Hi, our solar customers put up small roof arrays with a handful of separate boxes on the wall, and the wiring between them is slow and easy to get wrong. I'd like one ready-wired combiner box for the installers: four panel strings go in, one fused, switched and surge-protected DC output comes out. Each string gives up to 10 A and never more than 450 V, and the panels allow a 15 A fuse at most. The inverter side can feed 5 kA back into a short, and surges of 15 kA (8/20) have to be survived. The strings arrive on the usual 4 mm plugs to IEC 62852, a plus and a minus each. The installer brings two output cables and an earth wire, up to 7.5 mm over the jacket. Fuse links must be the common 10 x 38 size.

It hangs on a shaded outside wall, entries down, so IP65 once everything is connected, and no more than 60 °C air inside with all four strings at full current on a 40 °C day. One person holds it up while fixing it, so 2 kg at most. It has to fit a space 230 mm wide, 280 high and 130 deep, with its mounts and sockets but without the cables. A service person opens it by hand, with the lid swinging at least 110° and staying on, and changes a fuse without tools and without being able to touch live metal. It must take a padlock with a 4 mm shackle.

We'll need 30,000 a year. We mould plastics and press small parts from metal strip. Sawing and drilling in jigs are fine, but we have no machining centre, and we don't build anything that has to break a load current, so that gets bought in.

The designer's answer:

**Currents first**

Four strings at 10 A make 40 A. If one string fails, the other three can push 30 A back into it, twice the rating of a 15 A link, so the link melts. With every string at its fuse rating the output would reach 60 A, and I size the copper and the switch for that. A plain isolator would switch 60 A but not clear the inverter's 5 kA. I therefore buy a two-pole 63 A DC breaker, rated 500 V and 6 kA, and a plug-in surge protector for 20 kA nominal.

One fuse per string, in the positive, opens the loop between strings. Fusing both poles would cover more earth-fault cases, but it needs eight holders. In one row they add 71 mm to a box that is already 202 mm wide over its feet; on a second rail they add at least 76 mm to a height of 250 mm. Both break the size limit. The negatives therefore gather unfused in a brass bar.

**One row sets the box**

The fuse holders, breaker and surge protector clip to a 35 x 7.5 rail: four holders at 17.8 mm pitch and two units of 36 mm, 143.2 mm in all. The base's opening is 149 x 201. Above the holders about 40 mm is left for the comb and the bends of the links; below them about 83 mm takes the string leads and the connectors' nuts. The base is 80 deep and the lid 30, so both rows of entries fall in one wall of the base. At rest the breaker's handle stops 12 mm short of the lid.

A sheet-steel box would need earthing. With about 0.14 m² of surface, 1 mm steel weighs 1.1 kg against 0.4 kg for 2.5 mm of ABS, which would lift the total from 1.6 to 2.3 kg. I choose flame-retardant ABS in a UV-stabilised grade.

The positive connectors stand in the front row and the negatives 24 mm behind them. Three M16 glands take the output pair and the earth.

**Changing a fuse with live strings behind it**

Open clips would be simple, but with the lid open they leave up to 450 V bare. Each link therefore sits in a carrier that swings out 75° about a pivot in front of it. The clips lie more than 14 mm below the holder's face. I estimate that both caps have left their clips by 17°, while the link is still covered. A nub on a sprung arm clicks over a bump at each end of the swing, so an empty carrier stays put too.

Carrier, body and cover are glass-filled, flame-retardant nylon. The clips are tinned copper, 8 x 0.8 mm at the tail: 15 A / 6.4 mm² = 2.3 A/mm². Warm copper slowly loses its spring, so a stainless U-spring backs each pair of jaws. In the terminals a folded steel cage rises as the screw bears on the clip's tail, and the conductor is clamped flat between tail and cage. The clamping force stays in metal.

**Gathering the current**

Loose jumpers between the holders would put two wires in most terminals. A copper comb does the job in one piece. Its bar is 11.5 x 1.5 mm and carries 45 A at most from three strings, 2.6 A/mm². The fourth pin is 8.6 mm wide because it passes those 45 A on: 3.5 A/mm². A tinned copper strap, 8 x 2 mm, shares that terminal and leads to the breaker: 60 A / 16 mm² = 3.8 A/mm². A 10 mm² cable would have to bend there at about 1.1 cable diameters. Flexible cable usually wants three or more, and split insulation would bare 450 V. The strap is cranked by 3 mm, because the breaker's terminal lies further forward, and a moulded sheath covers it. The surge protector's positive link starts from a bought cranked lug at the third holder. That leaves the breaker's positive terminal to the strap alone, and gives the link room to bend at more than three diameters. The negative link, 16 mm², dives through a notch in the mounting plate and climbs behind it, away from the positive terminals.

**A lid that seals without screws**

Screws would need a tool, so the lid has two hinges on the left and two over-centre latches on the right. All four pull outside the seal, so none of them pierces it. A 5 mm EPDM sponge cord sits in a groove 5 deep, and a tongue 2.6 high on the base presses into it. At an estimated 63 kPa over the groove's 4 mm of width and 700 mm of length, the cord pushes back with about 175 N, some 45 N at each hinge or latch.

With the lid latched the flanges stand about 0.6 mm apart at the latches. That leaves 5 + 0.6 − 2.6 = 3.0 mm for the cord, a squeeze of 40% if the rims were rigid. At the hinges only the pins' play of 0.1 mm parts the flanges, so the squeeze there comes nearer to 50%. The rims give and take some of this back; how much has to be measured. Each latch's pull passes 2.2 mm inside its pin, past dead centre, so the cord's rebound keeps it shut.

**What the tools ask of the shapes**

Base and lid are injection moulded with 1° of draft on their walls. Slides core the outer hinge lugs of the base; the inner pin seats come from a window at the front and a slot at the back. The eleven entries lie across the pull, so they are drilled in a jig. The wall feet screw into inserts in blind bosses, which keeps the back closed. The mounting plate is moulded as a grid with ribs behind it, and sits on six posts with two screws.

The rail is roll-formed from galvanised coil. Clips, backing springs, comb, strap, cages, latch links and feet are blanked from strip, and most are then folded. The negative bar is sawn, drilled and tapped, so nothing needs a machining centre. The pins are cut from wire and knurled. Besides breaker and surge protector I buy fuse links, connectors, glands, screws, washers, inserts, rivets and the lug.

**Order of assembly**

Contacts, cages, screws, carrier and catch go into each holder body; the cover follows and is riveted on. Rail and negative block are screwed to the plate, the row goes on the rail, and then the strap, the comb and the lug. The links are laid and tightened on the bench, while the plate is still in the open. The base gets its inserts and feet, then the plate. Connectors follow, negatives first because they lie behind, then the glands. The lid, with its cord and latches fitted, is pinned on last.

**Check against the brief**

One change named below, the string switch, is still missing from the model that follows, and it can't be released without it.

- Four strings at 10 A and 450 V: met on ratings; the breaker and surge protector are rated 500 V and the fuse links 1,000 V. Whether breaker and fuses hold the full current in the warm box without tripping is to be tested.
- 15 A fuses of 10 x 38: met.
- 5 kA fault and 15 kA surge: met by the bought parts' ratings, 6 kA for the breaker, 20 kA for the fuses and 20 kA nominal for the surge protector. The comb, strap, bar, links and terminals in their path are to be tested.
- String plugs: met with standard panel connectors. Cables of 7.5 mm: met; the gland sleeves are 8 mm in the bore.
- IP65: to be tested, with all plugs and cables in place. The squeeze is least along the top and bottom edges, which have no latch or hinge.
- 60 °C inside: to be tested with the string switch in place. Without it I estimate 9 W at 40 A; 9 W / (0.14 m² x 5 W/m²K) = 13 K, so 53 °C. At 60 A an estimated 21 W gives 30 K and 70 °C, so the box isn't meant to run there all day.
- 2 kg: met as drawn, about 1.6 kg. That leaves 0.4 kg for the string switch and its wiring, so it's open until the switch is chosen.
- 230 x 280 x 130 mm: met as drawn, at about 202 x 250 x 118 with the feet turned out, but open until the string switch has its place.
- Lid by hand, 110°: met on angle, as it swings past 120°, and its pressed-in pins keep it on. The latch effort is to be tested.
- Fuse change without tools: met at lid and carrier, but missed for a faulty string. Its neighbours can feed it even with the breaker off, so the strings must be isolated first, and locking plugs need their release tool. Neither plugs nor carriers can safely break that current, so a bought DC switch must open all four string positives together, at 450 V and 30 A each, and keep the carriers shut while it is on. The row has only 1 mm left between the ribs at its ends, so the switch's place, heat and weight have to be worked out, and it may cost the 230 x 280 mm or the 2 kg.
- No touching of live metal: to be tested with a probe at every angle of the carrier, and at both ends of the strap's sheath.
- Padlock: met, with 4.5 mm eyes.
- Volume of 30,000: the processes suit it; not costed.

Another weak spot is the open carrier, where only its own weight keeps the link in its sleeve. Contact force, estimated at 14 to 20 N a jaw, also has to be measured.

design.py (build123d, millimetres) builds the pieces and their assembly, and ends with product, the parts list, where each made piece names the folder of its shop programs. Its other words: bodies: what moves as one, the first standing still; joins: how the copies of a body hold; joints: a tree, each at 0 in the pose drawn; stops: copies that meet at the end of a range; followers: pushed along until they touch; springs: their two ends; order: each copy with the way it comes from, and how far; show: about six seconds of the product at work; stands: false if it is held, hung or bolted down; mounted: what a wall, door or bench holds; bends: pressed aside as the other moves; limbs: a latch, tab or flap that bends as part of its piece; yearly: how many are made in a year; spec: the ratings, loads, sizes and flows of such a product; tools: tool points with their payload; harnesses: wires and cables with their ends, holds and runs, cut to length. Part 1 of 2:

FILE: design.py
"""Four-string PV combiner box: 500 V DC, four 15 A fuses, 63 A breaker, surge protector, IP65."""
from math import cos, degrees, dist, radians, sin, sqrt, tan

from build123d import *


# Enclosure. Its axes: X right, Y up, Z out of the wall; Z = 0 where the lid meets the base.
WALL, DRAFT, RIB_DRAFT = 2.5, 1, 0.5
OPEN_W, OPEN_H, OPEN_R = 149, 201, 3.5  # the base's opening; every rim is an offset of it
BASE_DEPTH, LID_DEPTH, BACK_R = 80, 30, 5.5
RIM, LID_RIM, RIM_DEPTH, SKIRT = 10, 8, 6.5, 1.8  # the gaps for knuckles and latches go right through the skirt
LIP_W, LIP_H, TONGUE_H = 1.5, 1, 2.6
CORD, GROOVE_W, GROOVE_DEPTH, GROOVE_WALL = 5, 4, 5, 1.5  # latched, the rims give a little and the tongue squeezes the sponge cord by about 30%
PIN, PIN_L, PIN_PRESS, PIN_PLAY, PIN_HOLE, LUG_R = 3, 35, 0.04, 0.2, 3.1, 3.5
HINGE_PIN_L, PIN_CHAMFER, PIN_KNURL = 40, 0.3, 3.5  # the knurled end bites into the closed bore of the outer lug
HINGE_X, HINGE_Y, HINGE_GAP, HINGE_LUG, HINGE_WINDOW = -86.5, 60, 24, 11, 14.5
BRACE_T, BRACE_H, BASE_BRACES, LID_BRACES = 1.8, 14, (-16, 16), (-10, 0, 10)  # ribs behind hinges and latches
EYE_X, EYE_R, EYE_HOLE, EYE_T = 87, 6.5, 4.5, 3
LID_OPEN, LID_MOST = 120, 222
FOOT_X, FOOT_Y, FOOT_BOSS = 64, 91, 10.4
INSERT_D, INSERT_L = 6, 8  # threaded inserts for the wall feet
FOOT_W, FOOT_T, FOOT_R, FOOT_STEP, FOOT_REACH, FOOT_HOLE = 14, 2, 4, 5, 30, 5.5  # wall feet

# Over-centre latches. Points are (X, Z) with the lid shut and latched.
LATCH_Y, LATCH_GAP, LATCH_LUG, LATCH_W, LATCH_T = 59, 28, 4, 24.6, 3
BEAD, BEAD_R = (81.5, -4.5), 1  # the hook turns on this bead
LINK_PIN, LINK_RIVET, LINK_R, LINK_T = (83.5, 8.5), (81.2, 19.5), 3.2, 1.2  # the pull passes 2.2 inside the pin, past dead centre
LINK_L = dist(LINK_PIN, LINK_RIVET)
HOOK_L = dist(BEAD, LINK_PIN) + LINK_L  # latched, the flanges stand 0.6 apart, the pins' play included
LATCH_OPEN = 32

# Mounting plate and rail
PLATE_W, PLATE_H, PLATE_T, PLATE_Z, PLATE_NOTCH = 130, 180, 3, -61, 18
GRID, GRID_HOLE = 5, 3
LEAD_NOTCH, LEAD_NOTCH_R = (PLATE_W / 2, -25), 17  # the negative link dives behind the plate here
PLATE_SCREWS = [(0, 80), (0, -80)]
TAPPER, TAPPER_L, PILOT, BOSS, WASHER_T = 4.2, 16, 3.4, 8.4, 0.8  # tapping screws and their bosses
RAIL_W, RAIL_H, RAIL_T, RAIL_TROUGH, RAIL_R = 35, 7.5, 1, 27, 0.8  # DIN rail, EN 60715
RAIL_L, RAIL_Y, RAIL_SLOT, RAIL_PITCH, RAIL_SLOTS = 144, 21.5, (15, 5.3), 25, 5
RAIL_SCREWS = [(x * 2 * RAIL_PITCH, RAIL_Y) for x in (-1, 1)]
POST_X, ROW_PROPS = 55, (RAIL_Y - 24, RAIL_Y + 24)
PLATE_POSTS = [(x, y) for x in (-POST_X, POST_X) for y in (-45, *ROW_PROPS)]
RIB_T, RIB_END, RIB_H, SPINE_RIBS, CROSS_RIBS = 1.8, 72.5, 12, (-12.5, -7.5, 7.5, 12.5), (12.5, 22.5, 32.5)  # on the plate's back

# Rail devices. Their axes: X up, Y out from the rail's face, Z along the rail.
MODULE, UNIT_W, STRINGS, NOSE, BACK = 17.8, 36, 4, 22.5, -5.5  # breaker and surge protector are drawn at their widest
ROW_X = -STRINGS * MODULE / 2 - UNIT_W
RECESS, SLOT, HOOK, FOOT_BEVEL = 17.7, 1.3, 15.5, (11, 4)  # DIN foot
HOLDER_W, HOLDER_END, HOLDER_SHOULDER, HOLDER_FACE = 17.7, 38, 38, 51.5
SHELL, SIDE, TERMINAL, SCREW_HOLE = 1.5, 1.2, 30.5, 7
HOLDER_RIVETS, RIVET_SINK = [(-16, 7.5), (16, 7.5), (-19.1, 46.6)], 0.7
FUSE_D, FUSE_L, FUSE_CAP, FUSE_FOOT, FUSE_Y = 10.3, 38, 10, -21.5, 32  # fuse 10x38, IEC 60269-6
FUSE_SEAT, SLEEVE_L, SLEEVE_BORE, SLEEVE_RING = Pos(FUSE_FOOT, FUSE_Y) * Rot(0, 90, 0), 43, (10.5, 11.3), (6, 26.5)
PIVOT, PIVOT_D, CARRIER_OPEN = (-5.5, 40), 3.5, 75  # both caps leave their clips before the upper one comes to the face
CARRIER_W, SPINE_W, CARRIER_BACK = 14.8, 8, 37.2  # behind its front block the carrier passes between the jaws
KNUCKLE, KNUCKLE_R = (5.5, 54), 2.5
HUB, DRUM = HOLDER_FACE - PIVOT[1], NOSE - SHELL - PIVOT[0]  # the carrier turns in a drum, whose wall keeps the fuse down in its sleeve
DETENT_AT, DETENT_T, DETENT_ROOT, DETENT_LIFT, NUB_R, BUMP_R = 245, 1.7, 0, 0.9, 1, 1.5  # shut and open, 6 N at the tab
CLIP_T, CLIP_R, CLIP_PLAY, TAIL_W, TAIL_Y, RISERS = 0.8, 0.8, 0.15, 8, 17.5, {1: 21, -1: 23.6}  # 1 is the upper clip, -1 the lower
JAW_Y, JAW_W, JAW_LAP, JAW_GRIP, JAW_FLARE, JAW_LIP = FUSE_Y + 0.5, 4.5, 5, 0.2, 30, 2  # holder 10x38
BACKING_T, BACKING_W, BACKING_R, BACKING_L, BACKING_FREE = 0.5, 4, 2, 6.6, 5  # backed by its spring, a jaw presses with 14 to 20 N
CAGE_L, CAGE_W, CAGE_H, CAGE_T, CAGE_R, CAGE_LAP, CAGE_OPEN = 9, 10.6, 5.3, 2, 1, 0.05, 4.3  # rising cage terminal for 2 N m
CATCH_T, CATCH_LUG, CATCH_HEEL, CATCH_TRAVEL = 2.5, (-26, -23.5), -20.5, 2.3
SPRING_D, SPRING_WIRE, SPRING_Y, SPRING_L = 4, 0.45, 1.6, CATCH_LUG[0] + HOLDER_END - SHELL
SCREW, SCREW_PITCH, SCREW_HEAD, FOOT_SCREW_L, CAGE_SCREW_L = 5, 0.8, (9.5, 3.7), 10, 8
FERRULE_4, FERRULE_TWIN, FERRULE_16 = 2.8, 3.4, 4.8  # as clamped
COMB_T, COMB_PINS, COMB_PIN_L, COMB_BAR, COMB_R = 1.5, (5, 5, 5, 8.6), 12.5, 11.5, 0.8  # comb for 17.8 modules; the last pin carries the sum
COVER_H = 15
COVER_DEEP, COVER_WALL, COVER_PLAY, COVER_GRIP, COVER_SILL = 13.5, 1.1, 0.2, 0.15, 4.5
BLADE_W, BLADE_T, BLADE_L, BLADE_CRANK, BARREL_D, BARREL_L, BOOT_D = 6.5, 2.2, 11.5, 1.4, 7, 8.5, 8.2  # cranked blade lug for 10 mm2
STRAP_W, STRAP_T, STRAP_PITCH, STRAP_CRANK, STRAP_FOOT, STRAP_LEG, STRAP_MOUTH = 8, 2, UNIT_W / 2, 2.95, 4, 9.5, 3  # from the last holder to the breaker; heights are from the holder's end
BREAKER_END, BREAKER_SHOULDER, BREAKER_FACE, BREAKER_TERMINAL = 40, 45, 62, 32.5
HANDLE, HANDLE_R, HANDLE_W, HANDLE_ARM, HANDLE_THROW = (-8, 57.5), 7, 10, 11, 90
SURGE_END, SURGE_SHOULDER, SURGE_FACE, SURGE_TERMINAL = 44.5, 44, 60, 33.5
CARTRIDGE_END, CARTRIDGE_SEAT = 21, 20
MOUTH, MOUTH_DEEP, WELL = 11, 21, 6  # terminals of both, from the shoulder
BREAKER_FLAG, SURGE_FLAG = (9.5, 2, 4.5), (15.5, 4.5, 12)  # place, height, width

# Negative block. Its axes are the enclosure's, from the foot of the bar's middle.
BLOCK_X, BLOCK_Y, BLOCK_SKIRT, BLOCK_H, SHROUD_L, EAR_X, EAR_Y, EAR_T = -20.5, -29.5, 17.5, 23, 13, 21.5, -11.5, 2.5
BAR_L, BAR_W, BAR_H, BAR_PITCH, BAR_BORE, BAR_BORE_Z, BAR_PLAY = 31, 10, 13, 10, 5.2, 4.7, 0.15
OUTLET_D, OUTLET_DEEP, OUTLET_HOOD = 7, 12, 6.5  # for a 16 mm2 ferrule, DIN 46228; its collar fills the hood
BAR_Z, GRUB_L, WELL_H, INLET_H = 1.5, 8, 22.5, 7.4  # the screws lie 7 down their wells
BAR_SCREWS = [(i * BAR_PITCH, 0) for i in (-1, 0, 1)]
BLOCK_SCREWS = [(BLOCK_X + s * EAR_X, BLOCK_Y + EAR_Y) for s in (-1, 1)]

# Entries in the bottom wall: (X, depth). Their axes: Z out of the wall.
ENTRY_X, ENTRY_PITCH, FRONT_ROW, BACK_ROW = -58, 23.5, 21, 45
PLUS_ENTRIES = [(ENTRY_X + i * ENTRY_PITCH, FRONT_ROW) for i in range(STRINGS)]
MINUS_ENTRIES = [(x, BACK_ROW) for x, _ in PLUS_ENTRIES]
GLAND_ENTRIES = [(36, FRONT_ROW), (36, 50), (57.5, 38)]
PV_THREAD, PV_HOLE, PV_BODY, PV_REACH, PV_STEM, PV_NUT, PV_PIN = 12, 12.2, 18.8, 37, 13, 19.5, 4  # PV male and female, IEC 62852
PV_COLLAR, PV_BARB = 6.4, 0.3  # a crimped contact passes through its nut and clicks into the body
GLAND, GLAND_THREAD, GLAND_HOLE, GLAND_AF, GLAND_H, GLAND_NUT = 16, 10, 16.5, 19, 23, 22  # gland M16 x 1.5
RING = 1  # sealing rings of glands and connectors, squeezed from 1.2

LOW = (Align.CENTER, Align.CENTER, Align.MIN)
CUT = Mode.SUBTRACT


def pull(amount, mode=Mode.ADD, angle=RIB_DRAFT):
    """Extrudes the last sketch with draft: it narrows as it goes."""
    plane = BuildPart._get_context().pending_face_planes[0]
    neutral = Plane(plane.origin, z_dir=plane.z_dir * amount)
    for solid in extrude(amount=amount, dir=plane.z_dir, mode=Mode.PRIVATE).solids():
        sides = [f for f in solid.faces() if abs(f.normal_at().dot(neutral.z_dir)) < 0.01]
        add(solid.draft(sides, neutral, angle), mode=mode)


def level(z):
    return Plane.XY.offset(z)


def span(x0, x1, y0, y1, mode=Mode.ADD):
    """A rectangle between two corners."""
    with Locations(((x0 + x1) / 2, (y0 + y1) / 2)):
        Rectangle(abs(x1 - x0), abs(y1 - y0), mode=mode)


def rod(d, z0, z1, mode=Mode.ADD):
    with Locations((0, 0, min(z0, z1))):
        Cylinder(d / 2, abs(z1 - z0), align=LOW, mode=mode)


def rim(offset_by, mode=Mode.ADD):
    RectangleRounded(OPEN_W + 2 * offset_by, OPEN_H + 2 * offset_by, OPEN_R + offset_by, mode=mode)


def tub(offset_by, z0, z1, radius):
    """A drafted block with round corners, rounded again at its floor."""
    with BuildPart() as block:
        with BuildSketch(level(z0)):
            Rectangle(OPEN_W + 2 * offset_by, OPEN_H + 2 * offset_by)
        pull(z1 - z0, angle=DRAFT)
        fillet(block.edges().group_by(Axis.Z)[1], OPEN_R + offset_by)
        fillet(block.edges().group_by(Axis.Z)[-1 if z1 > z0 else 0], radius)
    return block.part


def padlock_eye():
    with Locations((EYE_X, 0)):
        Circle(EYE_R)
    root = OPEN_W / 2 + LID_RIM - 1
    Polygon((root, -11), (EYE_X + 2, -EYE_R + 0.5), (EYE_X + 2, EYE_R - 0.5), (root, 11), align=None)
    with Locations((EYE_X, 0)):
        Circle(EYE_HOLE / 2, mode=CUT)


def bore_places(x, y, z):
    """The upper and the lower of a pair, each with its Z along the upright pin, away from the middle."""
    return [Pos(x, s * y, z) * Rot(-90 * s, 0, 0) for s in (1, -1)]


def entry(x, depth):
    """A place on the outside of the drafted bottom wall."""
    return Pos(x, depth * tan(radians(DRAFT)) - OPEN_H / 2 - WALL, -depth) * Rot(90 + DRAFT, 0, 0)


HINGES = bore_places(HINGE_X, HINGE_Y, 0)
LATCH_PINS = bore_places(LINK_PIN[0], LATCH_Y, LINK_PIN[1])
FEET = [(x, y) for x in (-FOOT_X, FOOT_X) for y in (-FOOT_Y, FOOT_Y)]


def pin_slots(side, start, end):
    """Round-bottomed slots across both hinge pins, open to the front (1) or to the back (-1)."""
    with BuildPart() as slots:
        with BuildSketch(Plane.XZ.offset(HINGE_Y + start)):
            with Locations((HINGE_X, side * LUG_R)):
                SlotCenterToCenter(2 * LUG_R, PIN - PIN_PRESS, rotation=90)
        extrude(amount=end - start)
        mirror(about=Plane.XZ)
    return slots.part


def inner_pin_seats():
    """A window from the front and a slot from the back make a blind seat without a side core"""
    return pin_slots(1, -PIN_L / 2, -HINGE_WINDOW), pin_slots(-1, -HINGE_WINDOW, -HINGE_GAP / 2)


def row_ribs():
    """Ribs at both ends of the rail; they lead the row in, and leave it 1 of play"""
    floor, top, end = WALL - BASE_DEPTH, PLATE_Z + RAIL_H + 10, RAIL_L / 2 + 0.1
    with BuildPart() as ribs:
        with BuildSketch(level(floor)):
            with Locations(*[(0, y) for y in ROW_PROPS]):
                span(end, OPEN_W / 2, -RIB_T / 2, RIB_T / 2)
        pull(top - floor)
        with BuildSketch(Plane.XZ):
            Polygon((end, top - 6), (OPEN_W / 2 - 0.3, top), (end, top), align=None)
        extrude(amount=OPEN_H, both=True, mode=CUT)
        mirror(about=Plane.YZ)
    return ribs.part


def make_base(drilled=True):
    floor, edge = WALL - BASE_DEPTH, OPEN_W / 2 + RIM
    with BuildPart() as base:
        add(tub(WALL, 0, -BASE_DEPTH, BACK_R))
        with BuildSketch():  # flange with its skirt, cut back at the latches
            rim(RIM)
            with Locations((0, LATCH_Y), (0, -LATCH_Y)):
                span(BEAD[0] + BEAD_R, edge + 1, -13.5, 13.5, CUT)
        pull(-RIM_DEPTH)
        with BuildSketch(level(-RIM_DEPTH)):
            rim(RIM - SKIRT)
            rim(WALL - 0.12, CUT)
            with Locations(*[(0, y + dy) for y in (HINGE_Y, -HINGE_Y) for dy in BASE_BRACES]):
                Rectangle(2 * edge, BRACE_T, mode=CUT)
        pull(RIM_DEPTH - WALL, CUT, DRAFT)
        with BuildSketch(Plane.XZ):  # the beads that the latches hook behind
            with Locations((BEAD[0], BEAD[1] / 2 - 0.5)):
                SlotCenterToCenter(-BEAD[1] - 1, 2 * BEAD_R - 0.1, rotation=90)
        bead = extrude(amount=13.5, both=True, mode=Mode.PRIVATE)
        with Locations((0, LATCH_Y), (0, -LATCH_Y)):
            add(bead)
        with BuildSketch():  # outer lip, open where the lid's lugs lie
            rim(RIM)
            rim(RIM - LIP_W, CUT)
            with Locations((0, HINGE_Y), (0, -HINGE_Y)):
                span(-edge - 1, -edge + 3, -HINGE_GAP / 2, HINGE_GAP / 2, CUT)
            with Locations((edge, LATCH_Y), (edge, -LATCH_Y)):
                Rectangle(6, 50, mode=CUT)
            with Locations((edge, 0)):
                Rectangle(6, 23, mode=CUT)
        extrude(amount=LIP_H)
        with BuildSketch():  # sealing tongue
            rim(WALL)
        extrude(amount=TONGUE_H)
        add(tub(0, TONGUE_H, floor, BACK_R - WALL), mode=CUT)
        chamfer(base.edges().group_by(Axis.Z)[-1], 0.5)
        with BuildSketch():
            padlock_eye()
        extrude(amount=-EYE_T)
        with Locations(*HINGES):  # hinge lugs, the gap for the knuckle, pin holes and their windows
            with Locations((0, 0, (HINGE_GAP + HINGE_LUG) / 2), (0, 0, -(HINGE_GAP + HINGE_LUG) / 2)):
                Cylinder(LUG_R, HINGE_LUG)
        for y in (HINGE_Y, -HINGE_Y):
            with BuildSketch():
                with Locations((0, y)):
                    Polygon((HINGE_X, -23), (1 - edge, -27), (1 - edge, 27), (HINGE_X, 23), align=None)
            extrude(amount=-LUG_R)
            with Locations((HINGE_X, y, 0)):
                Box(2 * (LUG_R + 0.5), HINGE_GAP, 4 * RIM_DEPTH, mode=CUT)
        with Locations(*HINGES):
            rod(PIN - PIN_PRESS, 0, PIN_L, CUT)
        add([pin_slots(1, HINGE_WINDOW, PIN_L / 2), *inner_pin_seats()], mode=CUT)
        with BuildSketch(level(floor)):  # blind bosses of the wall feet
            with Locations(*FEET):
                Circle(FOOT_BOSS / 2)
        pull(PLATE_Z - floor)
        with BuildSketch(level(-BASE_DEPTH)):
            with Locations(*FEET):
                Circle(INSERT_D / 2 - 0.02)
        extrude(amount=INSERT_L, mode=CUT)
        with BuildSketch(level(INSERT_L - BASE_DEPTH)):
            with Locations(*FEET):
                Circle(SCREW / 2 + 0.3)
        pull(PLATE_Z + BASE_DEPTH - INSERT_L - WALL, CUT)
        with BuildSketch(level(floor)):  # bosses under the plate
            with Locations(*PLATE_SCREWS, *PLATE_POSTS):
                Circle(BOSS / 2)
        pull(PLATE_Z - PLATE_T - floor)
        with BuildSketch(level(PLATE_Z - PLATE_T)):
            with Locations(*PLATE_SCREWS, *PLATE_POSTS):
                Circle(PILOT / 2)
        pull(floor - PLATE_Z + PLATE_T, CUT)
        add(row_ribs())
        if drilled:
            for places, d in ((PLUS_ENTRIES + MINUS_ENTRIES, PV_HOLE), (GLAND_ENTRIES, GLAND_HOLE)):
                with Locations(*[entry(*p) for p in places]):
                    rod(d, 1, -WALL - 1, CUT)
    return base.part


def make_lid():
    inner, outer = WALL / 2 - GROOVE_W / 2, WALL / 2 + GROOVE_W / 2  # the groove lies over the tongue
    inside, edge, root, nose = inner - GROOVE_WALL, OPEN_W / 2 + LID_RIM, OPEN_W / 2 + outer + 0.5, LINK_PIN[0] + LUG_R
    braces = [(0, y + dy) for y in (HINGE_Y, -HINGE_Y) for dy in LID_BRACES]
    with BuildPart() as lid:
        add(tub(inside + WALL, 0, LID_DEPTH, WALL + 1))
        with BuildSketch():
            rim(LID_RIM)
        pull(RIM_DEPTH)
        with BuildSketch(level(RIM_DEPTH)):  # the rim is cored from the front
            rim(LID_RIM - GROOVE_WALL)
            rim(outer + GROOVE_WALL, CUT)
            with Locations(*braces):
                span(-edge, 0, -BRACE_T / 2, BRACE_T / 2, CUT)
        pull(WALL - RIM_DEPTH, CUT, DRAFT)
        for place in braces:  # they carry the knuckles' load past the groove
            for z, foot, half in ((RIM_DEPTH - 0.5, edge - 0.2, BRACE_T / 2), (BRACE_H, OPEN_W / 2, BRACE_T / 2 - 0.1)):
                with BuildSketch(level(z)):
                    with Locations(place):
                        span(-foot, 1 - OPEN_W / 2, -half, half)
            loft()
        with BuildSketch():
            rim(outer)
            rim(inner, CUT)
        pull(GROOVE_DEPTH, CUT)
        add(tub(inside, 0, LID_DEPTH - WALL, 1), mode=CUT)
        with BuildSketch():
            padlock_eye()
        extrude(amount=EYE_T)
        with Locations(*HINGES):
            Cylinder(LUG_R, HINGE_GAP - 0.6)
        with BuildSketch():  # webs of the knuckles, pads of the latch lugs
            with Locations((0, HINGE_Y), (0, -HINGE_Y)):
                span(HINGE_X, 1 - edge, 0.3 - HINGE_GAP / 2, HINGE_GAP / 2 - 0.3)
        extrude(amount=LUG_R)
        with BuildSketch():
            with Locations((0, LATCH_Y), (0, -LATCH_Y)):
                Polygon((edge - 1, -23), (nose - 0.1, -19), (nose - 0.1, 19), (edge - 1, 23), align=None)
        extrude(amount=EYE_T)
        with BuildSketch(Plane.XZ):  # latch lugs, braced to the wall behind the groove
            with Locations(LINK_PIN):
                Circle(LUG_R)
            Polygon((root, 0), (nose + 0.1, 0), (nose, LINK_PIN[1]), (LINK_PIN[0] + 1, LINK_PIN[1] + LUG_R - 0.2), (OPEN_W / 2 - 1, LID_DEPTH / 2 + 1),
                    (OPEN_W / 2 - 1, RIM_DEPTH - 0.5), (root, RIM_DEPTH - 0.5), align=None)
        lug = extrude(amount=LATCH_LUG / 2, both=True, mode=Mode.PRIVATE)
        with Locations((0, LATCH_Y), (0, -LATCH_Y)):
            with GridLocations(0, LATCH_GAP + LATCH_LUG, 1, 2):
                add(lug)
        with BuildSketch(level(2 * RIM_DEPTH)):  # room for the links
            with Locations((0, LATCH_Y), (0, -LATCH_Y)):
                span(OPEN_W / 2 + outer + GROOVE_WALL - 0.1, edge + 10, -LATCH_GAP / 2 - 0.1, LATCH_GAP / 2 + 0.1)
        pull(-2 * RIM_DEPTH, CUT)
        with BuildSketch(level(RIM_DEPTH)):  # ribs that stop the latches past centre
            with Locations((0, LATCH_Y), (0, -LATCH_Y)):
                with GridLocations(0, LATCH_W / 2, 1, 2):
                    span(OPEN_W / 2 - 1, LINK_RIVET[0] - LINK_R + 0.1, -0.9, 0.9)
        pull(LINK_RIVET[1] + 1 - RIM_DEPTH)
        with Locations(*HINGES):
            Cylinder((PIN + PIN_PLAY) / 2, HINGE_GAP, mode=CUT)
        with Locations(*LATCH_PINS):
            Cylinder((PIN - PIN_PRESS) / 2, LATCH_GAP + 2 * LATCH_LUG, mode=CUT)
    return lid.part


def make_gasket():
    with BuildPart() as gasket:
        with BuildSketch(mode=Mode.PRIVATE) as path:
            rim(WALL / 2)
        with BuildSketch(Plane.XZ):
            with Locations(((OPEN_W + WALL) / 2, 0)):
                Circle(CORD / 2)
        sweep(path=path.wire())
    return gasket.part


def make_latch():
    """About its rivet: X outward, Y toward the lid's front, Z along the rivet."""
    pin = Vector(LINK_PIN) - Vector(LINK_RIVET)
    seat = (Vector(BEAD) - Vector(LINK_RIVET)).normalized() * HOOK_L
    spine, tip = pin.X + PIN / 2, 8  # the spine lies on the pin when latched
    out, heel, tooth = spine + LATCH_T, seat.Y - BEAD_R - LATCH_T, seat.X - 2.8
    with BuildPart() as latch:
        with BuildSketch() as side:  # a ramp leads the bead into a seat that is closed on both sides
            Polygon((tooth, heel), (spine, heel), (out, seat.Y + 4), (out, pin.Y + 2), (1.5, tip), (-0.5, tip - 0.6), (spine, pin.Y + 2), (spine, seat.Y + 5),
                    (seat.X + BEAD_R, seat.Y), (tooth, seat.Y), align=None)
            for corner, r in (((spine, heel), 3.5), ((tooth, heel), 2.5), ((out, seat.Y + 4), 8), ((out, pin.Y + 2), 12)):
                fillet(side.vertices().sort_by_distance(corner)[0], r)
            Circle(LINK_R)
            Circle((PIN + PIN_PLAY) / 2, mode=CUT)
            with Locations(seat):
                Circle(BEAD_R, mode=CUT)
        pull(LATCH_W / 2)
        mirror(about=Plane.XY)
        with BuildSketch(Plane.YZ):  # rounded corners
            with Locations(((heel + tip) / 2, 0)):
                RectangleRounded(tip - heel + 0.2, LATCH_W + 0.2, 3.5)
        extrude(amount=10, both=True, mode=Mode.INTERSECT)
    return latch.part


def make_link():
    with BuildPart() as link:
        with BuildSketch():
            SlotCenterToCenter(LINK_L, 2 * LINK_R)
            with GridLocations(LINK_L, 0, 2, 1):
                Circle(PIN_HOLE / 2, mode=CUT)
        extrude(amount=LINK_T)
    return link.part


def make_plate():
    pilots = RAIL_SCREWS + BLOCK_SCREWS
    cells = [(p.position.X, p.position.Y) for p in GridLocations(GRID, GRID, PLATE_W // GRID - 1, PLATE_H // GRID - 1)]
    cells = [c for c in cells if min(dist(c, p) for p in FEET) > PLATE_NOTCH + 3.5 and min(dist(c, p) for p in [(0, 0), *PLATE_SCREWS]) > 6
             and min(dist(c, p) for p in pilots) > 6.5 and dist(c, LEAD_NOTCH) > LEAD_NOTCH_R + 3.5]
    with BuildPart() as plate:
        with BuildSketch() as outline:
            Rectangle(PLATE_W, PLATE_H)
            with Locations(*FEET):
                Circle(PLATE_NOTCH, mode=CUT)
            with Locations(LEAD_NOTCH):
                Circle(LEAD_NOTCH_R, mode=CUT)
            fillet(outline.vertices(), 1)
            with Locations(*PLATE_SCREWS):
                Circle(2.5, mode=CUT)
        extrude(amount=-PLATE_T)
        with BuildSketch(level(-PLATE_T)):  # bosses for the rail and the block, and ribs from the rail to both screws
            with Locations(*pilots):
                Circle(BOSS / 2)
            with Locations(*[(x, 0) for x in SPINE_RIBS]):
                Rectangle(RIB_T, 2 * RIB_END + RIB_T)
            with GridLocations(0, 2 * RIB_END, 1, 2):
                Rectangle(2 * SPINE_RIBS[-1], RIB_T)
            with Locations(*[(0, y) for y in CROSS_RIBS]):
                Rectangle(2 * RAIL_SCREWS[1][0], RIB_T)
        pull(-RIB_H)
        with BuildSketch():
            with Locations(*pilots):
                Circle(PILOT / 2)
        pull(-PLATE_T - RIB_H, CUT)
        with Locations(*cells):
            Box(GRID_HOLE, GRID_HOLE, 3 * PLATE_T, mode=CUT)
    return plate.part


def strip(plane, points, radius, thickness, width):
    """A bent strip: its section swept along its middle line, which is rounded for the inner radius."""
    with BuildPart() as bent:
        with BuildLine(plane) as middle:
            FilletPolyline(*points, radius=radius + thickness / 2)
        with BuildSketch(Plane(middle.wire() @ 0, x_dir=plane.z_dir, z_dir=middle.wire() % 0)):
            Rectangle(width, thickness)
        sweep()
    return bent.part


def rail_line():
    back, face, side = RAIL_T / 2, RAIL_H - RAIL_T / 2, (RAIL_TROUGH - RAIL_T) / 2
    return [(-RAIL_W / 2, face), (-side, face), (-side, back), (side, back), (side, face), (RAIL_W / 2, face)]


def make_rail():
    with BuildPart() as rail:
        add(strip(Plane.YZ, rail_line(), RAIL_R, RAIL_T, RAIL_L))
        with BuildSketch():
            with GridLocations(RAIL_PITCH, 0, RAIL_SLOTS, 1):
                SlotOverall(*RAIL_SLOT)
        extrude(amount=RAIL_T, mode=CUT)
    return rail.part


def foot_line():
    """The foot is cranked over its screw's head, so that it lies flat on the wall."""
    mid, crank = FOOT_T / 2, FOOT_REACH * 0.4
    return [(-FOOT_W / 2, mid), (crank, mid), (crank + FOOT_STEP, mid + FOOT_STEP), (FOOT_REACH + FOOT_W / 2, mid + FOOT_STEP)]


def make_foot():
    with BuildPart() as foot:
        add(strip(Plane.XZ, foot_line(), FOOT_T, FOOT_T, FOOT_W))
        fillet(foot.edges().filter_by(Axis.Z), FOOT_R)
        with Locations((0, 0), (FOOT_REACH, 0)):
            Hole(FOOT_HOLE / 2)
    return foot.part


def device_outline(end, shoulder, face):
    """Side view of a rail device, with the recess and the fixed hook of its foot."""
    Polygon((-end, BACK), (-RECESS, BACK), (-RECESS, 0), (RECESS, 0), (RECESS, -SLOT), (HOOK, -SLOT), (HOOK, -2.5), (RECESS, BACK), (end, BACK),
            (end, shoulder), (NOSE, shoulder), (NOSE, face), (-NOSE, face), (-NOSE, shoulder), (-end, shoulder), align=None)


def carrier_stop(y):
    """A point of the slanted edge on which the open carrier lies."""
    angle = radians(CARRIER_OPEN)
    return PIVOT[0] - (HOLDER_FACE - PIVOT[1] - (y - PIVOT[1]) * cos(angle)) / sin(angle), y


def on_drum(radius, angle):
    return Vector(PIVOT) + Vector(radius, 0).rotate(Axis.Z, angle)


TERMINALS = [Pos(x, 0) * Rot(-90, 0, 0) for x in (-TERMINAL, TERMINAL)]
NUB_PATH = DRUM - BUMP_R - NUB_R + DETENT_LIFT
BUMP_ASIDE = degrees(sqrt(((BUMP_R + NUB_R) ** 2 - (DRUM - NUB_PATH) ** 2) / (DRUM * NUB_PATH)))  # at each stop the nub lies against a bump
BUMPS = [on_drum(DRUM, DETENT_AT + a) for a in (BUMP_ASIDE, CARRIER_OPEN - BUMP_ASIDE)]
ARM_R = DRUM - BUMP_R - 0.4  # the detent's arm clears the bumps


def holder_blank(depth):
    """Below the rail its foot is cut back, and above it bevelled, so that the holder tilts and lifts off"""
    with BuildPart() as blank:
        with BuildSketch():
            device_outline(HOLDER_END, HOLDER_SHOULDER, HOLDER_FACE)
            span(CATCH_HEEL - CATCH_TRAVEL, -RECESS, BACK, 0.2 - SLOT, CUT)
            Polygon((HOLDER_END - FOOT_BEVEL[0], BACK), (HOLDER_END, BACK), (HOLDER_END, BACK + FOOT_BEVEL[1]), align=None, mode=CUT)
        pull(depth)
    return blank.part


def terminal_room(side):
    """Pockets for a cage and its screw, under a shelf that keeps the screw captive, and for the jaws and their spring."""
    outer, tail, half = RISERS[side] + CLIP_T + BACKING_T + CLIP_PLAY, TAIL_Y + CLIP_T, CAGE_L / 2 + 0.45
    shelf, ledge = tail + BLADE_T + CAGE_SCREW_L + SCREW_HEAD[1] + 0.4, JAW_Y - JAW_W / 2 - 0.25
    for x0, x1, y0, y1 in ((TERMINAL - half, TERMINAL + half, TAIL_Y - CAGE_OPEN - CAGE_T, shelf), (outer + 1, TERMINAL, tail + SHELL, shelf), (outer, TERMINAL, ledge, shelf),
                           (outer + SHELL, HOLDER_END - SHELL, shelf + SHELL, HOLDER_SHOULDER - SHELL), (RISERS[side] - 4, outer, ledge, 2 * JAW_Y - ledge)):
        span(side * x0, side * x1, y0, y1)


def clip_slot(side):
    inner, outer, back, front = RISERS[side] - CLIP_PLAY, RISERS[side] + CLIP_T + CLIP_PLAY, TAIL_Y - CLIP_PLAY, TAIL_Y + CLIP_T + CLIP_PLAY
    corners = [(inner, back), (TERMINAL, back), (TERMINAL, front), (outer + 0.4, front), (outer, front + 0.4), (outer, JAW_Y), (inner, JAW_Y)]
    Polygon(*[(side * x, y) for x, y in corners[::side]], align=None)


def fuse_chamber():
    """Behind the upper jaws a ramp leads the fuse's end to its stop."""
    nose, rib, boss, ledge = NOSE - SHELL, RISERS[-1] - SHELL, HOLDER_RIVETS[2][1] - 3.1, JAW_Y - JAW_W / 2 - 0.25
    with BuildSketch() as chamber:
        with Locations(PIVOT):
            Circle(DRUM)
        Polygon((-rib, 0), (NOSE, 0), (NOSE, HOLDER_FACE + 1), carrier_stop(HOLDER_FACE + 1), carrier_stop(boss), (-nose, boss), (-nose, HOLDER_SHOULDER - 0.4),
                (-RISERS[-1], 2 * JAW_Y - ledge), (-RISERS[-1], FUSE_Y - 8), (-rib, FUSE_Y - 8.5), align=None, mode=Mode.INTERSECT)
        Polygon(PIVOT, on_drum(DRUM - 0.1, -33), (RISERS[1] - 1.1, ledge), align=None)
        with Locations(PIVOT):
            Circle(HUB + 0.3)
        with Locations(*BUMPS):
            Circle(BUMP_R, mode=CUT)
    return chamber.sketch


def half_shell():
    """One side of a fuse holder, up to its middle."""
    half, end, under = HOLDER_W / 2, HOLDER_END - SHELL, TAIL_Y - CAGE_OPEN - CAGE_T - SHELL
    beside, pocket, cage, tail = CATCH_LUG[1] + SHELL, SPRING_Y + SPRING_D / 2 + 0.7, TERMINAL - CAGE_L / 2 - 2, TAIL_Y - SHELL
    chamber = fuse_chamber()
    with BuildPart() as shell:
        add(holder_blank(half))
        with BuildSketch():
            Polygon((beside, SHELL), (RECESS + SHELL, SHELL), (RECESS + SHELL, BACK + SHELL), (HOLDER_END - FOOT_BEVEL[0], BACK + SHELL), (end, BACK + FOOT_BEVEL[1] + 1),
                    (end, under), (cage, under), (cage, tail), (RISERS[1] - SHELL, tail), (RISERS[1] - SHELL, FUSE_Y - 6.5), (-RECESS, FUSE_Y - 6.5), (-RECESS, tail), (-cage, tail),
                    (-cage, under), (-end, under), (-end, pocket + SHELL), (beside, pocket + SHELL), align=None)
            with Locations(PIVOT):
                Circle(DRUM + SHELL, mode=CUT)
            with Locations(*HOLDER_RIVETS):
                Circle(3.3, mode=CUT)
            add(chamber)
            for side in RISERS:
                terminal_room(side)
            span(-HOLDER_END - 1, -RECESS + 1, -SLOT - CATCH_T - 0.2, -SLOT + 0.2)  # rail catch and its spring
            span(-end, CATCH_LUG[1], -SLOT, pocket)
        pull(half - SIDE, CUT)
        with BuildSketch():  # slots that hold and centre the clips
            for side in RISERS:
                clip_slot(side)
        pull(TAIL_W / 2 + CLIP_PLAY, CUT)
        with BuildSketch():  # mouth for the comb's pin behind the tail and a blade in front of it
            span(TERMINAL, HOLDER_END + 1, TAIL_Y - COMB_T - 0.5, TAIL_Y + CLIP_T + BLADE_T + BLADE_CRANK + 0.3)
        pull(COMB_PINS[-1] / 2 + 0.5, CUT)
        with BuildSketch():  # mouth that centres a string's ferrule behind the tail
            span(-HOLDER_END - 1, -TERMINAL, TAIL_Y - CAGE_OPEN - 0.3, TAIL_Y + CAGE_OPEN - FERRULE_4 + 0.3)
        pull(3.2, CUT)
        with Locations(*TERMINALS):
            rod(SCREW_HOLE - 0.2, FUSE_Y, HOLDER_SHOULDER - SHELL - 1, CUT)
        with Locations(PIVOT):
            Hole((PIVOT_D + 0.25) / 2)
        with Locations(*[(*p, half) for p in HOLDER_RIVETS]):
            CounterBoreHole(PIN_HOLE / 2, 2.5, RIVET_SINK)
    return shell.part


def make_holder_body():
    """Its front walls run across the whole width, so that the seam lies at the edge."""
    roof, front = HOLDER_SHOULDER - SHELL, HOLDER_FACE - SHELL
    with BuildPart() as body:
        add(half_shell().mirror(Plane.XY))
        with BuildSketch():
            span(0, NOSE, roof, HOLDER_FACE)
            with Locations(PIVOT):
                Circle(DRUM, mode=CUT)
            span(NOSE, HOLDER_END, roof, HOLDER_SHOULDER)
            span(-NOSE, -HOLDER_END, roof, HOLDER_SHOULDER)
            Polygon((-NOSE, front), carrier_stop(front), carrier_stop(HOLDER_FACE), (-NOSE, HOLDER_FACE), align=None)
        pull(HOLDER_W / 2 - SIDE - 0.15)
        with Locations(*TERMINALS):
            rod(SCREW_HOLE, roof - 0.2, HOLDER_SHOULDER + 1, CUT)
    return body.part


def make_holder_cover():
    roof, front = HOLDER_SHOULDER - SHELL - 0.15, HOLDER_FACE - SHELL - 0.15
    with BuildPart() as cover:
        add(half_shell())
        with BuildSketch():
            span(-HOLDER_END - 1, HOLDER_END + 1, roof, HOLDER_FACE + 1)
            span(0.15 - NOSE, PIVOT[0], roof, front, CUT)
        pull(HOLDER_W / 2 - SIDE, CUT)
    return cover.part


def sleeve_bore():
    return FUSE_SEAT * Cone(SLEEVE_BORE[0] / 2, SLEEVE_BORE[1] / 2, SLEEVE_L, align=LOW, mode=Mode.PRIVATE)


def carrier_block(wall, back):
    """Side view of the carrier's front block, which fills the window."""
    with Locations(PIVOT):
        Circle(DRUM - 0.4 - wall)
        span(0, DRUM, -HUB / 2, HUB - wall, Mode.INTERSECT)
        Circle(HUB - wall)
    span(-NOSE, NOSE, 0, back, CUT)


def make_carrier():
    half, ring, (x, y) = CARRIER_W / 2, SLEEVE_BORE[0] / 2 + SHELL, KNUCKLE
    nub, top = on_drum(NUB_PATH, DETENT_AT), NOSE - SHELL
    with BuildPart() as carrier:
        with BuildSketch():
            carrier_block(0, CARRIER_BACK)
        pull(half)
        with BuildSketch(level(half)):  # cored from both sides
            carrier_block(SHELL, FUSE_Y + ring + 0.2)
            with Locations(PIVOT):
                Circle(PIVOT_D / 2 + 0.4, mode=CUT)
        pull(SHELL / 2 - half, CUT)
        with BuildSketch():  # the detent's sprung arm, and the spine and foot under the fuse
            with Locations(PIVOT):
                Circle(ARM_R)
                Circle(ARM_R - DETENT_T, mode=CUT)
            span(nub.X - NUB_R / 2, DETENT_ROOT + 3, 0, FUSE_Y, Mode.INTERSECT)
            span(DETENT_ROOT, DETENT_ROOT + 3, PIVOT[1] - ARM_R + DETENT_T, FUSE_Y - ring + 1)
            with Locations(nub):
                Circle(NUB_R)
            span(FUSE_FOOT - SIDE, FUSE_FOOT + FUSE_L - 3.5, FUSE_Y - ring - 0.1, FUSE_Y - ring + 2.5)
            span(FUSE_FOOT - SIDE, FUSE_FOOT, FUSE_Y - ring, FUSE_Y + 2.5)
        pull(SPINE_W / 2)
        with Locations(PIVOT):
            rod(PIVOT_D, 0, HOLDER_W / 2 - 0.1)
        with BuildSketch():  # finger tab
            with Locations(KNUCKLE):
                Circle(KNUCKLE_R)
            Polygon((x, y - 1), (top, y + 0.8), (top, y + KNUCKLE_R), (x, y + KNUCKLE_R), align=None)
        pull(HOLDER_W / 2 - 0.2)
        with BuildSketch():
            span(x - 1.5, x + 1.5, HOLDER_FACE - 1, y - 1)
        pull(half - 0.1)
        with BuildSketch(level(HOLDER_W / 2)):
            with Locations(KNUCKLE):
                Circle(1.1)
        pull(-HOLDER_W / 2, CUT)
        mirror(about=Plane.XY)
        with Locations(FUSE_SEAT):
            rod(2 * ring, *SLEEVE_RING)
        add(sleeve_bore(), mode=CUT)
    return carrier.part


def jaw_place(side):
    """On the inner face of a clip's riser, with X along the jaws and Y toward the side that the cap comes from."""
    return Pos(side * RISERS[side], JAW_Y) * (Rot(0, 180, 0) if side > 0 else Rot(180, 0, 0))


def jaw_line(side):
    """Middle line of one jaw; its tip is drawn into the fuse's cap by its grip."""
    cap = FUSE_FOOT + FUSE_L if side > 0 else -FUSE_FOOT
    return [(-CLIP_T / 2, (FUSE_D + CLIP_T) / 2 + 0.1), (RISERS[side] - cap + JAW_LAP, (FUSE_D + CLIP_T) / 2 - JAW_GRIP)]


def lip_line():
    """Middle line across a jaw, from its middle to the edge of the flared lip."""
    flare = radians(JAW_FLARE)
    knee = JAW_W / 2 + (CLIP_R + CLIP_T / 2) * tan(flare / 2)
    return [(0, 0), (knee, 0), (knee + JAW_LIP * cos(flare), JAW_LIP * sin(flare))]


def tail_line(side):
    riser, tail = side * (RISERS[side] + CLIP_T / 2), TAIL_Y + CLIP_T / 2
    return [(riser, JAW_Y), (riser, tail), (side * (TERMINAL + CAGE_L / 2), tail)]


def both_legs(leg):
    return [(x, -z) for x, z in leg[::-1]] + leg


def make_clip(side):
    root, tip = (Vector(x, 0, z) for x, z in jaw_line(side))
    along = (tip - root).normalized()
    with BuildPart() as jaws:
        add(strip(Plane(tip - along * JAW_LAP / 2, x_dir=(0, 1, 0), z_dir=along), lip_line(), CLIP_R, CLIP_T, JAW_LAP))
        mirror(about=Plane.XY)
        add(strip(Plane.XZ, both_legs(jaw_line(side)), CLIP_R, CLIP_T, JAW_W))
    with BuildPart() as clip:
        add([jaw_place(side) * jaws.part, strip(Plane.XY, tail_line(side), CLIP_R, CLIP_T, TAIL_W)])
    return clip.part


def backing_line():
    """Middle line of one leg; its tip is drawn a tenth into the jaw."""
    jaw = FUSE_D / 2 - JAW_GRIP + CLIP_T + BACKING_T / 2
    return [(-CLIP_T - BACKING_T / 2, jaw + 0.9), (BACKING_L, jaw - 0.1)]


def make_backing():
    return strip(Plane.XZ, both_legs(backing_line()), BACKING_R, BACKING_T, BACKING_W)


def cage_line():
    """Middle line of the folded strip, from the middle of the window's floor; its ends lap to a double roof."""
    side, floor, inner = (CAGE_W + CAGE_T) / 2, -CAGE_T / 2, CAGE_H + CAGE_T / 2
    outer = inner + CAGE_T + CAGE_LAP
    return [(CAGE_W / 2 - CAGE_R, inner), (-side, inner), (-side, floor), (side, floor), (side, outer), (-CAGE_W / 2, outer)]


def make_cage():
    """The screw's tip bears on the clip's tail, and draws the floor up against the conductor behind it."""
    with BuildPart() as cage:
        add(strip(Plane.YZ, cage_line(), CAGE_R, CAGE_T, CAGE_L))
        rod(SCREW, CAGE_H / 2, CAGE_H + 3 * CAGE_T, CUT)
    return cage.part


def make_catch():
    front, back, tail, nose = -SLOT, -SLOT - CATCH_T, -HOLDER_END - 3.5, -HOOK - 0.2
    with BuildPart() as catch:
        with BuildSketch():  # ramped nose, spring lug and a notch for a screwdriver
            Polygon((nose, front), (CATCH_LUG[1], front), (CATCH_LUG[1], SPRING_Y + 2.3), (CATCH_LUG[0], SPRING_Y + 2.3), (CATCH_LUG[0], front),
                    (tail + 3, front), (tail + 3, front - 1.2), (tail + 1.3, front - 1.2), (tail + 1.3, front), (tail, front), (tail, back), (CATCH_HEEL, back),
                    (CATCH_HEEL, BACK + 0.2), (nose - 2.4, BACK + 0.2), (nose, front - 0.5), align=None)
        pull(CARRIER_W / 2)
        mirror(about=Plane.XY)
        with Locations(Pos(CATCH_LUG[0], SPRING_Y) * Rot(0, -90, 0)):
            rod(SPRING_D - 1.3, -1, 4)
    return catch.part


def make_spring():
    """The room that its coils take, at the fitted length"""
    with BuildPart() as spring:
        rod(SPRING_D, 0, SPRING_L)
        rod(SPRING_D - 2 * SPRING_WIRE, 0, SPRING_L, CUT)
    return spring.part


def comb_outline():
    pins = [((i - (STRINGS - 1) / 2) * MODULE + side * width / 2, y)
            for i, width in enumerate(COMB_PINS) for side, y in ((-1, 0), (-1, -COMB_PIN_L), (1, -COMB_PIN_L), (1, 0))]
    return [*pins[1:-1], (pins[-1][0], COMB_BAR), (pins[0][0], COMB_BAR)]


def make_comb():
    with BuildPart() as comb:
        with BuildSketch() as flat:
            Polygon(*comb_outline(), align=None)
            fillet(flat.vertices(), COMB_R)
        extrude(amount=COMB_T)
    return comb.part


def make_comb_cover():
    """A sheath with closed ends, from its mouth: Z up, Y toward the wall."""
    left, right, slot = comb_outline()[-1][0] - COVER_PLAY, comb_outline()[-2][0] + COVER_PLAY, COMB_T / 2 + COVER_PLAY
    out, rib = slot + COVER_WALL, COMB_T / 2 - COVER_GRIP
    with BuildPart() as cover:
        with BuildSketch():
            span(left - COVER_WALL, right + COVER_WALL, -out, out)
        pull(COVER_H)
        with BuildSketch():  # sill over the mouths that take neither lug nor strap
            span(left - COVER_WALL + 0.1, 0, -out - COVER_SILL, 0)
        extrude(amount=COVER_WALL)
        with BuildSketch():
            span(left, right, -slot, slot)
        pull(COVER_DEEP, CUT)
        with BuildSketch(*[Plane.YZ.offset(x) for x in (-MODULE, 0, MODULE)]):  # ribs that pinch the bar
            Polygon((slot + 0.2, 0.5), (slot + 0.2, COVER_DEEP), (rib, COVER_DEEP), (rib, 3.5), align=None)
            mirror(about=Plane.YZ)
        extrude(amount=0.5, both=True)
    return cover.part


def make_strap():
    """From the last holder's end: one leg is cranked through the holder's mouth, the other lies on the floor of the breaker's cage, which is drawn open."""
    half, low, high = STRAP_W / 2, STRAP_T / 2, STRAP_CRANK + STRAP_T / 2
    with BuildPart() as strap:
        add(strip(Plane.YZ, [(-BLADE_L, low), (-1.6, low), (2.4, high), (STRAP_FOOT + 1, high)], STRAP_T, STRAP_T, STRAP_W))
        with BuildSketch(level(STRAP_CRANK)) as flat:
            span(-half, STRAP_PITCH + half, STRAP_FOOT, STRAP_FOOT + STRAP_W)
            span(STRAP_PITCH - half, STRAP_PITCH + half, -STRAP_LEG, STRAP_FOOT + 1)
            fillet(flat.vertices().group_by(Axis.Y)[-1], COMB_R)
        extrude(amount=STRAP_T)
    return strap.part


def make_strap_cover():
    """A sheath like the comb's, from its mouth: Z up, Y toward the wall."""
    half, slot, deep = STRAP_W / 2 + COVER_PLAY, STRAP_T / 2 + COVER_PLAY, STRAP_FOOT + STRAP_W - STRAP_MOUTH
    out, rib = slot + COVER_WALL, STRAP_T / 2 - COVER_GRIP
    with BuildPart() as cover:
        with BuildSketch():
            span(-half - COVER_WALL, STRAP_PITCH + half + COVER_WALL, -out, out)
        pull(deep + COVER_H - COVER_DEEP)
        with BuildSketch():
            span(-half, STRAP_PITCH + half, -slot, slot)
        pull(deep, CUT)
        with BuildSketch(*[Plane.YZ.offset(x) for x in (0, STRAP_PITCH)]):  # ribs that pinch the strap
            Polygon((slot + 0.2, 0.5), (slot + 0.2, deep), (rib, deep), (rib, 3.5), align=None)
            mirror(about=Plane.YZ)
        extrude(amount=0.5, both=True)
    return cover.part


def bar_pocket():
    """It opens to the right, where the bar goes in and the outlet's ferrule after it."""
    play = BAR_PLAY + (BAR_L + OUTLET_HOOD) * tan(radians(RIB_DRAFT))
    with BuildPart() as pocket:
        with BuildSketch(Plane.YZ.offset(BAR_L / 2 + OUTLET_HOOD)):
            span(-BAR_W / 2 - play, BAR_W / 2 + play, BAR_Z - play, BAR_Z + BAR_H + play)
        pull(-BAR_L - OUTLET_HOOD - BAR_PLAY)
    return pocket.part


def shroud_pockets():
    """The low inlet of the twin ferrules and the blind hollow round it, both open downward."""
    half, axis, right = BAR_L / 2, BAR_Z + BAR_BORE_Z, BAR_PITCH / 2 + 0.5
    with BuildPart() as pockets:
        with BuildSketch(Plane.XZ.offset(BLOCK_SKIRT)):
            span(-half, right, axis - INLET_H / 2, axis + INLET_H / 2)
        pull(BAR_W / 2 - BLOCK_SKIRT)
        with BuildSketch(Plane.XZ.offset(BLOCK_SKIRT)):
            span(-half, half, SHELL, BLOCK_H - SHELL)
            span(-half, right + SHELL, 0, axis + INLET_H / 2 + SHELL, CUT)
        pull(BAR_W / 2 + SHELL + 0.4 - BLOCK_SKIRT)
    return pockets.part


def make_negative_block():
    half, side, roof = BAR_L / 2 + SHELL, BAR_W / 2 + SHELL + 0.3, BAR_Z + BAR_H + 0.3
    with BuildPart() as block:
        with BuildSketch():
            span(-half, BAR_L / 2 + OUTLET_HOOD, -side, side)
        pull(roof + SHELL)
        with BuildSketch():  # shroud over the wire ends
            span(-half, half, -BLOCK_SKIRT, SHROUD_L - BLOCK_SKIRT)
        pull(BLOCK_H)
        with BuildSketch():  # ears
            with Locations((0, EAR_Y)):
                SlotCenterToCenter(2 * EAR_X, 10)
                with GridLocations(2 * EAR_X, 0, 2, 1):
                    Circle(2.25, mode=CUT)
        extrude(amount=EAR_T)
        with BuildSketch(level(roof + 1)):  # wells round the screws
            with Locations(*BAR_SCREWS):
                Circle(4)
                span(-4, 4, -side, 0)
        pull(WELL_H - roof - 1)
        with BuildSketch(level(BLOCK_H)):
            with Locations(*BAR_SCREWS):
                Circle(SCREW / 2 + 0.2)
        pull(roof - 0.5 - BLOCK_H, CUT)
        add([bar_pocket(), shroud_pockets()], mode=CUT)
    return block.part


def make_bar():
    with BuildPart() as bar:
        Box(BAR_L, BAR_W, BAR_H, align=LOW)
        with Locations(*[Pos(x, 0, BAR_BORE_Z) * Rot(90, 0, 0) for x, _ in BAR_SCREWS[:2]]):
            Hole(BAR_BORE / 2)
        with Locations(Pos(BAR_L / 2 - OUTLET_DEEP, 0, BAR_BORE_Z) * Rot(0, -90, 0)):  # outlet, with the drill's point
            rod(OUTLET_D, -OUTLET_DEEP, 0, CUT)
            Cone(OUTLET_D / 2, 0, 0.3 * OUTLET_D, align=LOW, mode=CUT)
        with Locations(*BAR_SCREWS):
            rod(SCREW, BAR_BORE_Z, BAR_H, CUT)
    return bar.part


# Bought units. Their works are left out
POLES = (-MODULE / 2, MODULE / 2)
BREAKER_SCREWS = [(x, z) for x in (BREAKER_TERMINAL, -BREAKER_TERMINAL) for z in POLES]
SURGE_SCREWS = [(SURGE_TERMINAL, z) for z in POLES] + [(-SURGE_TERMINAL, POLES[1])]


def two_pole_case(end, shoulder, face, corner, screws):
    with BuildPart() as case:
        with BuildSketch() as side:
            device_outline(end, shoulder, face)
            Polygon((-RECESS, -SLOT), (-RECESS, BACK), (-HOOK, -2), (-HOOK, -SLOT), align=None)  # its sprung catch
            chamfer([v for v in side.vertices() if (abs(v.X), v.Y) == (end, shoulder)], corner)
        extrude(amount=UNIT_W / 2 - 0.05, both=True)
        for x, z in screws:
            with Locations(Pos(x, shoulder, z) * Rot(-90, 0, 0)):
                rod(SCREW_HOLE, -WELL, 0, CUT)
                rod(SCREW, -MOUTH_DEEP, 0, CUT)
            with Locations((end if x > 0 else -end, shoulder - MOUTH_DEEP, z)):
                Box(2 * (end - abs(x)) + CAGE_L, MOUTH, MOUTH, mode=CUT)
    return case.part


def make_unit_terminal():
    """Screw and cage, from the shoulder."""
    with BuildPart() as terminal:
        with Locations((0, 0, -WELL)):
            add(make_screw(SCREW, MOUTH_DEEP - WELL - 3, SCREW_HOLE - 0.3, 3))
        with Locations((0, 0, -MOUTH_DEEP)):
            Box(CAGE_L, MOUTH, MOUTH)
            Box(CAGE_L, MOUTH - 2.4, 5.5, mode=CUT)
    return terminal.part

def make_breaker():
    with BuildPart() as breaker:
        add(two_pole_case(BREAKER_END, BREAKER_SHOULDER, BREAKER_FACE, 0.5, BREAKER_SCREWS))
        for z in POLES:
            with Locations((*HANDLE, z)):
                Cylinder(HANDLE_R + 0.3, HANDLE_W + 0.6, mode=CUT)
                with Locations((0, HANDLE_R)):
                    Box(2 * HANDLE_R + 2, 2 * HANDLE_R - 3, HANDLE_W + 0.6, mode=CUT)
            with Locations((BREAKER_FLAG[0], BREAKER_FACE, z - 3)):
                Box(BREAKER_FLAG[1], 3, BREAKER_FLAG[2], mode=CUT)
        with Locations(HANDLE):
            Cylinder(1.05, 2 * MODULE - 2, mode=CUT)
    return breaker.part


def make_handle():
    reach = HANDLE_ARM * sin(radians(HANDLE_THROW / 2))
    bar = 2 * (HANDLE[1] + reach - BREAKER_FACE)  # lies on the face at both ends of the throw
    with BuildPart() as handle:
        for z in POLES:
            with BuildSketch(level(z)):
                Circle(HANDLE_R)
                with Locations((-reach / 2, reach / 2)):
                    Rectangle(HANDLE_ARM, 4, rotation=-45)
                    Rectangle(4, 7, rotation=-45)  # step at the root of the arm
            extrude(amount=HANDLE_W / 2, both=True)
        with BuildSketch():
            with Locations((-reach, reach)):
                RectangleRounded(bar, bar, 2)
                Circle(1.2, mode=CUT)
        extrude(amount=MODULE - 0.3, both=True)
        Cylinder(1, 2 * MODULE - 2.4)
    return handle.part


def make_surge_base():
    with BuildPart() as base:
        add(two_pole_case(SURGE_END, SURGE_SHOULDER, SURGE_SHOULDER + 6, 3, SURGE_SCREWS))
        with BuildSketch():  # bay of the cartridges, sockets for their blades
            span(-CARTRIDGE_END - 0.1, CARTRIDGE_END + 0.1, CARTRIDGE_SEAT, SURGE_FACE)
        extrude(amount=UNIT_W / 2, both=True, mode=CUT)
        with Locations(*[(x, CARTRIDGE_SEAT, z) for x in (-14, 14) for z in POLES]):
            Box(1.5, 20, 8.2, mode=CUT)
        with Locations(*[Pos(x, SURGE_SHOULDER, z) * Rot(90, 0, 0) for x, z in SURGE_SCREWS]):  # bevelled rims of the screw holes
            Cone(SCREW_HOLE / 2 + 1, SCREW_HOLE / 2 - 1, 2, align=LOW, mode=CUT)
        with Locations((0, SURGE_SHOULDER, POLES[1] - 4.5)):  # seam of its cover
            with GridLocations(SURGE_END + NOSE + 1, 0, 2, 1):
                Box(SURGE_END - NOSE, 0.6, 0.3, mode=CUT)
    return base.part


def make_cartridge():
    with BuildPart() as cartridge:
        with BuildSketch() as side:
            span(-CARTRIDGE_END, CARTRIDGE_END, CARTRIDGE_SEAT, SURGE_FACE)
            fillet(side.vertices().group_by(Axis.Y)[-1], 1)
            span(11.3, 11.7, SURGE_FACE - 0.3, SURGE_FACE, CUT)
        extrude(amount=MODULE / 2 - 0.15, both=True)
        with Locations((-14, CARTRIDGE_SEAT), (14, CARTRIDGE_SEAT)):
            Box(1.5, 18, 8)
        with Locations((SURGE_FLAG[0], SURGE_FACE)):
            Box(SURGE_FLAG[1], 3, SURGE_FLAG[2], mode=CUT)
    return cartridge.part


def make_flag(size):
    with BuildPart() as flag:
        Box(size[1], 1, size[2])
    return flag.part


def make_screw(d, length, head, high, point=0.6):
    """Pan head with a cross recess."""
    with BuildPart() as screw:
        with BuildSketch(Plane.XZ) as half:
            Polygon((0, -length), (d / 2 - min(point, d * 0.4), -length), (d / 2, point - length), (d / 2, 0), (head / 2, 0), (head / 2, high), (0, high), align=None)
            fillet(half.vertices().sort_by_distance((head / 2, high))[0], high * 0.55)
        revolve(axis=Axis.Z)
        with BuildSketch(level(high)):
            Rectangle(head * 0.55, head * 0.12)
            Rectangle(head * 0.12, head * 0.55)
        extrude(amount=-high * 0.6, mode=CUT)
    return screw.part


def make_grub():
    with BuildPart() as grub:
        rod(SCREW, -GRUB_L, 0)
        chamfer(grub.edges().sort_by(Axis.Z)[0], 0.6)
        with BuildSketch():
            RegularPolygon(1.25, 6, major_radius=False)
        extrude(amount=-3, mode=CUT)
    return grub.part
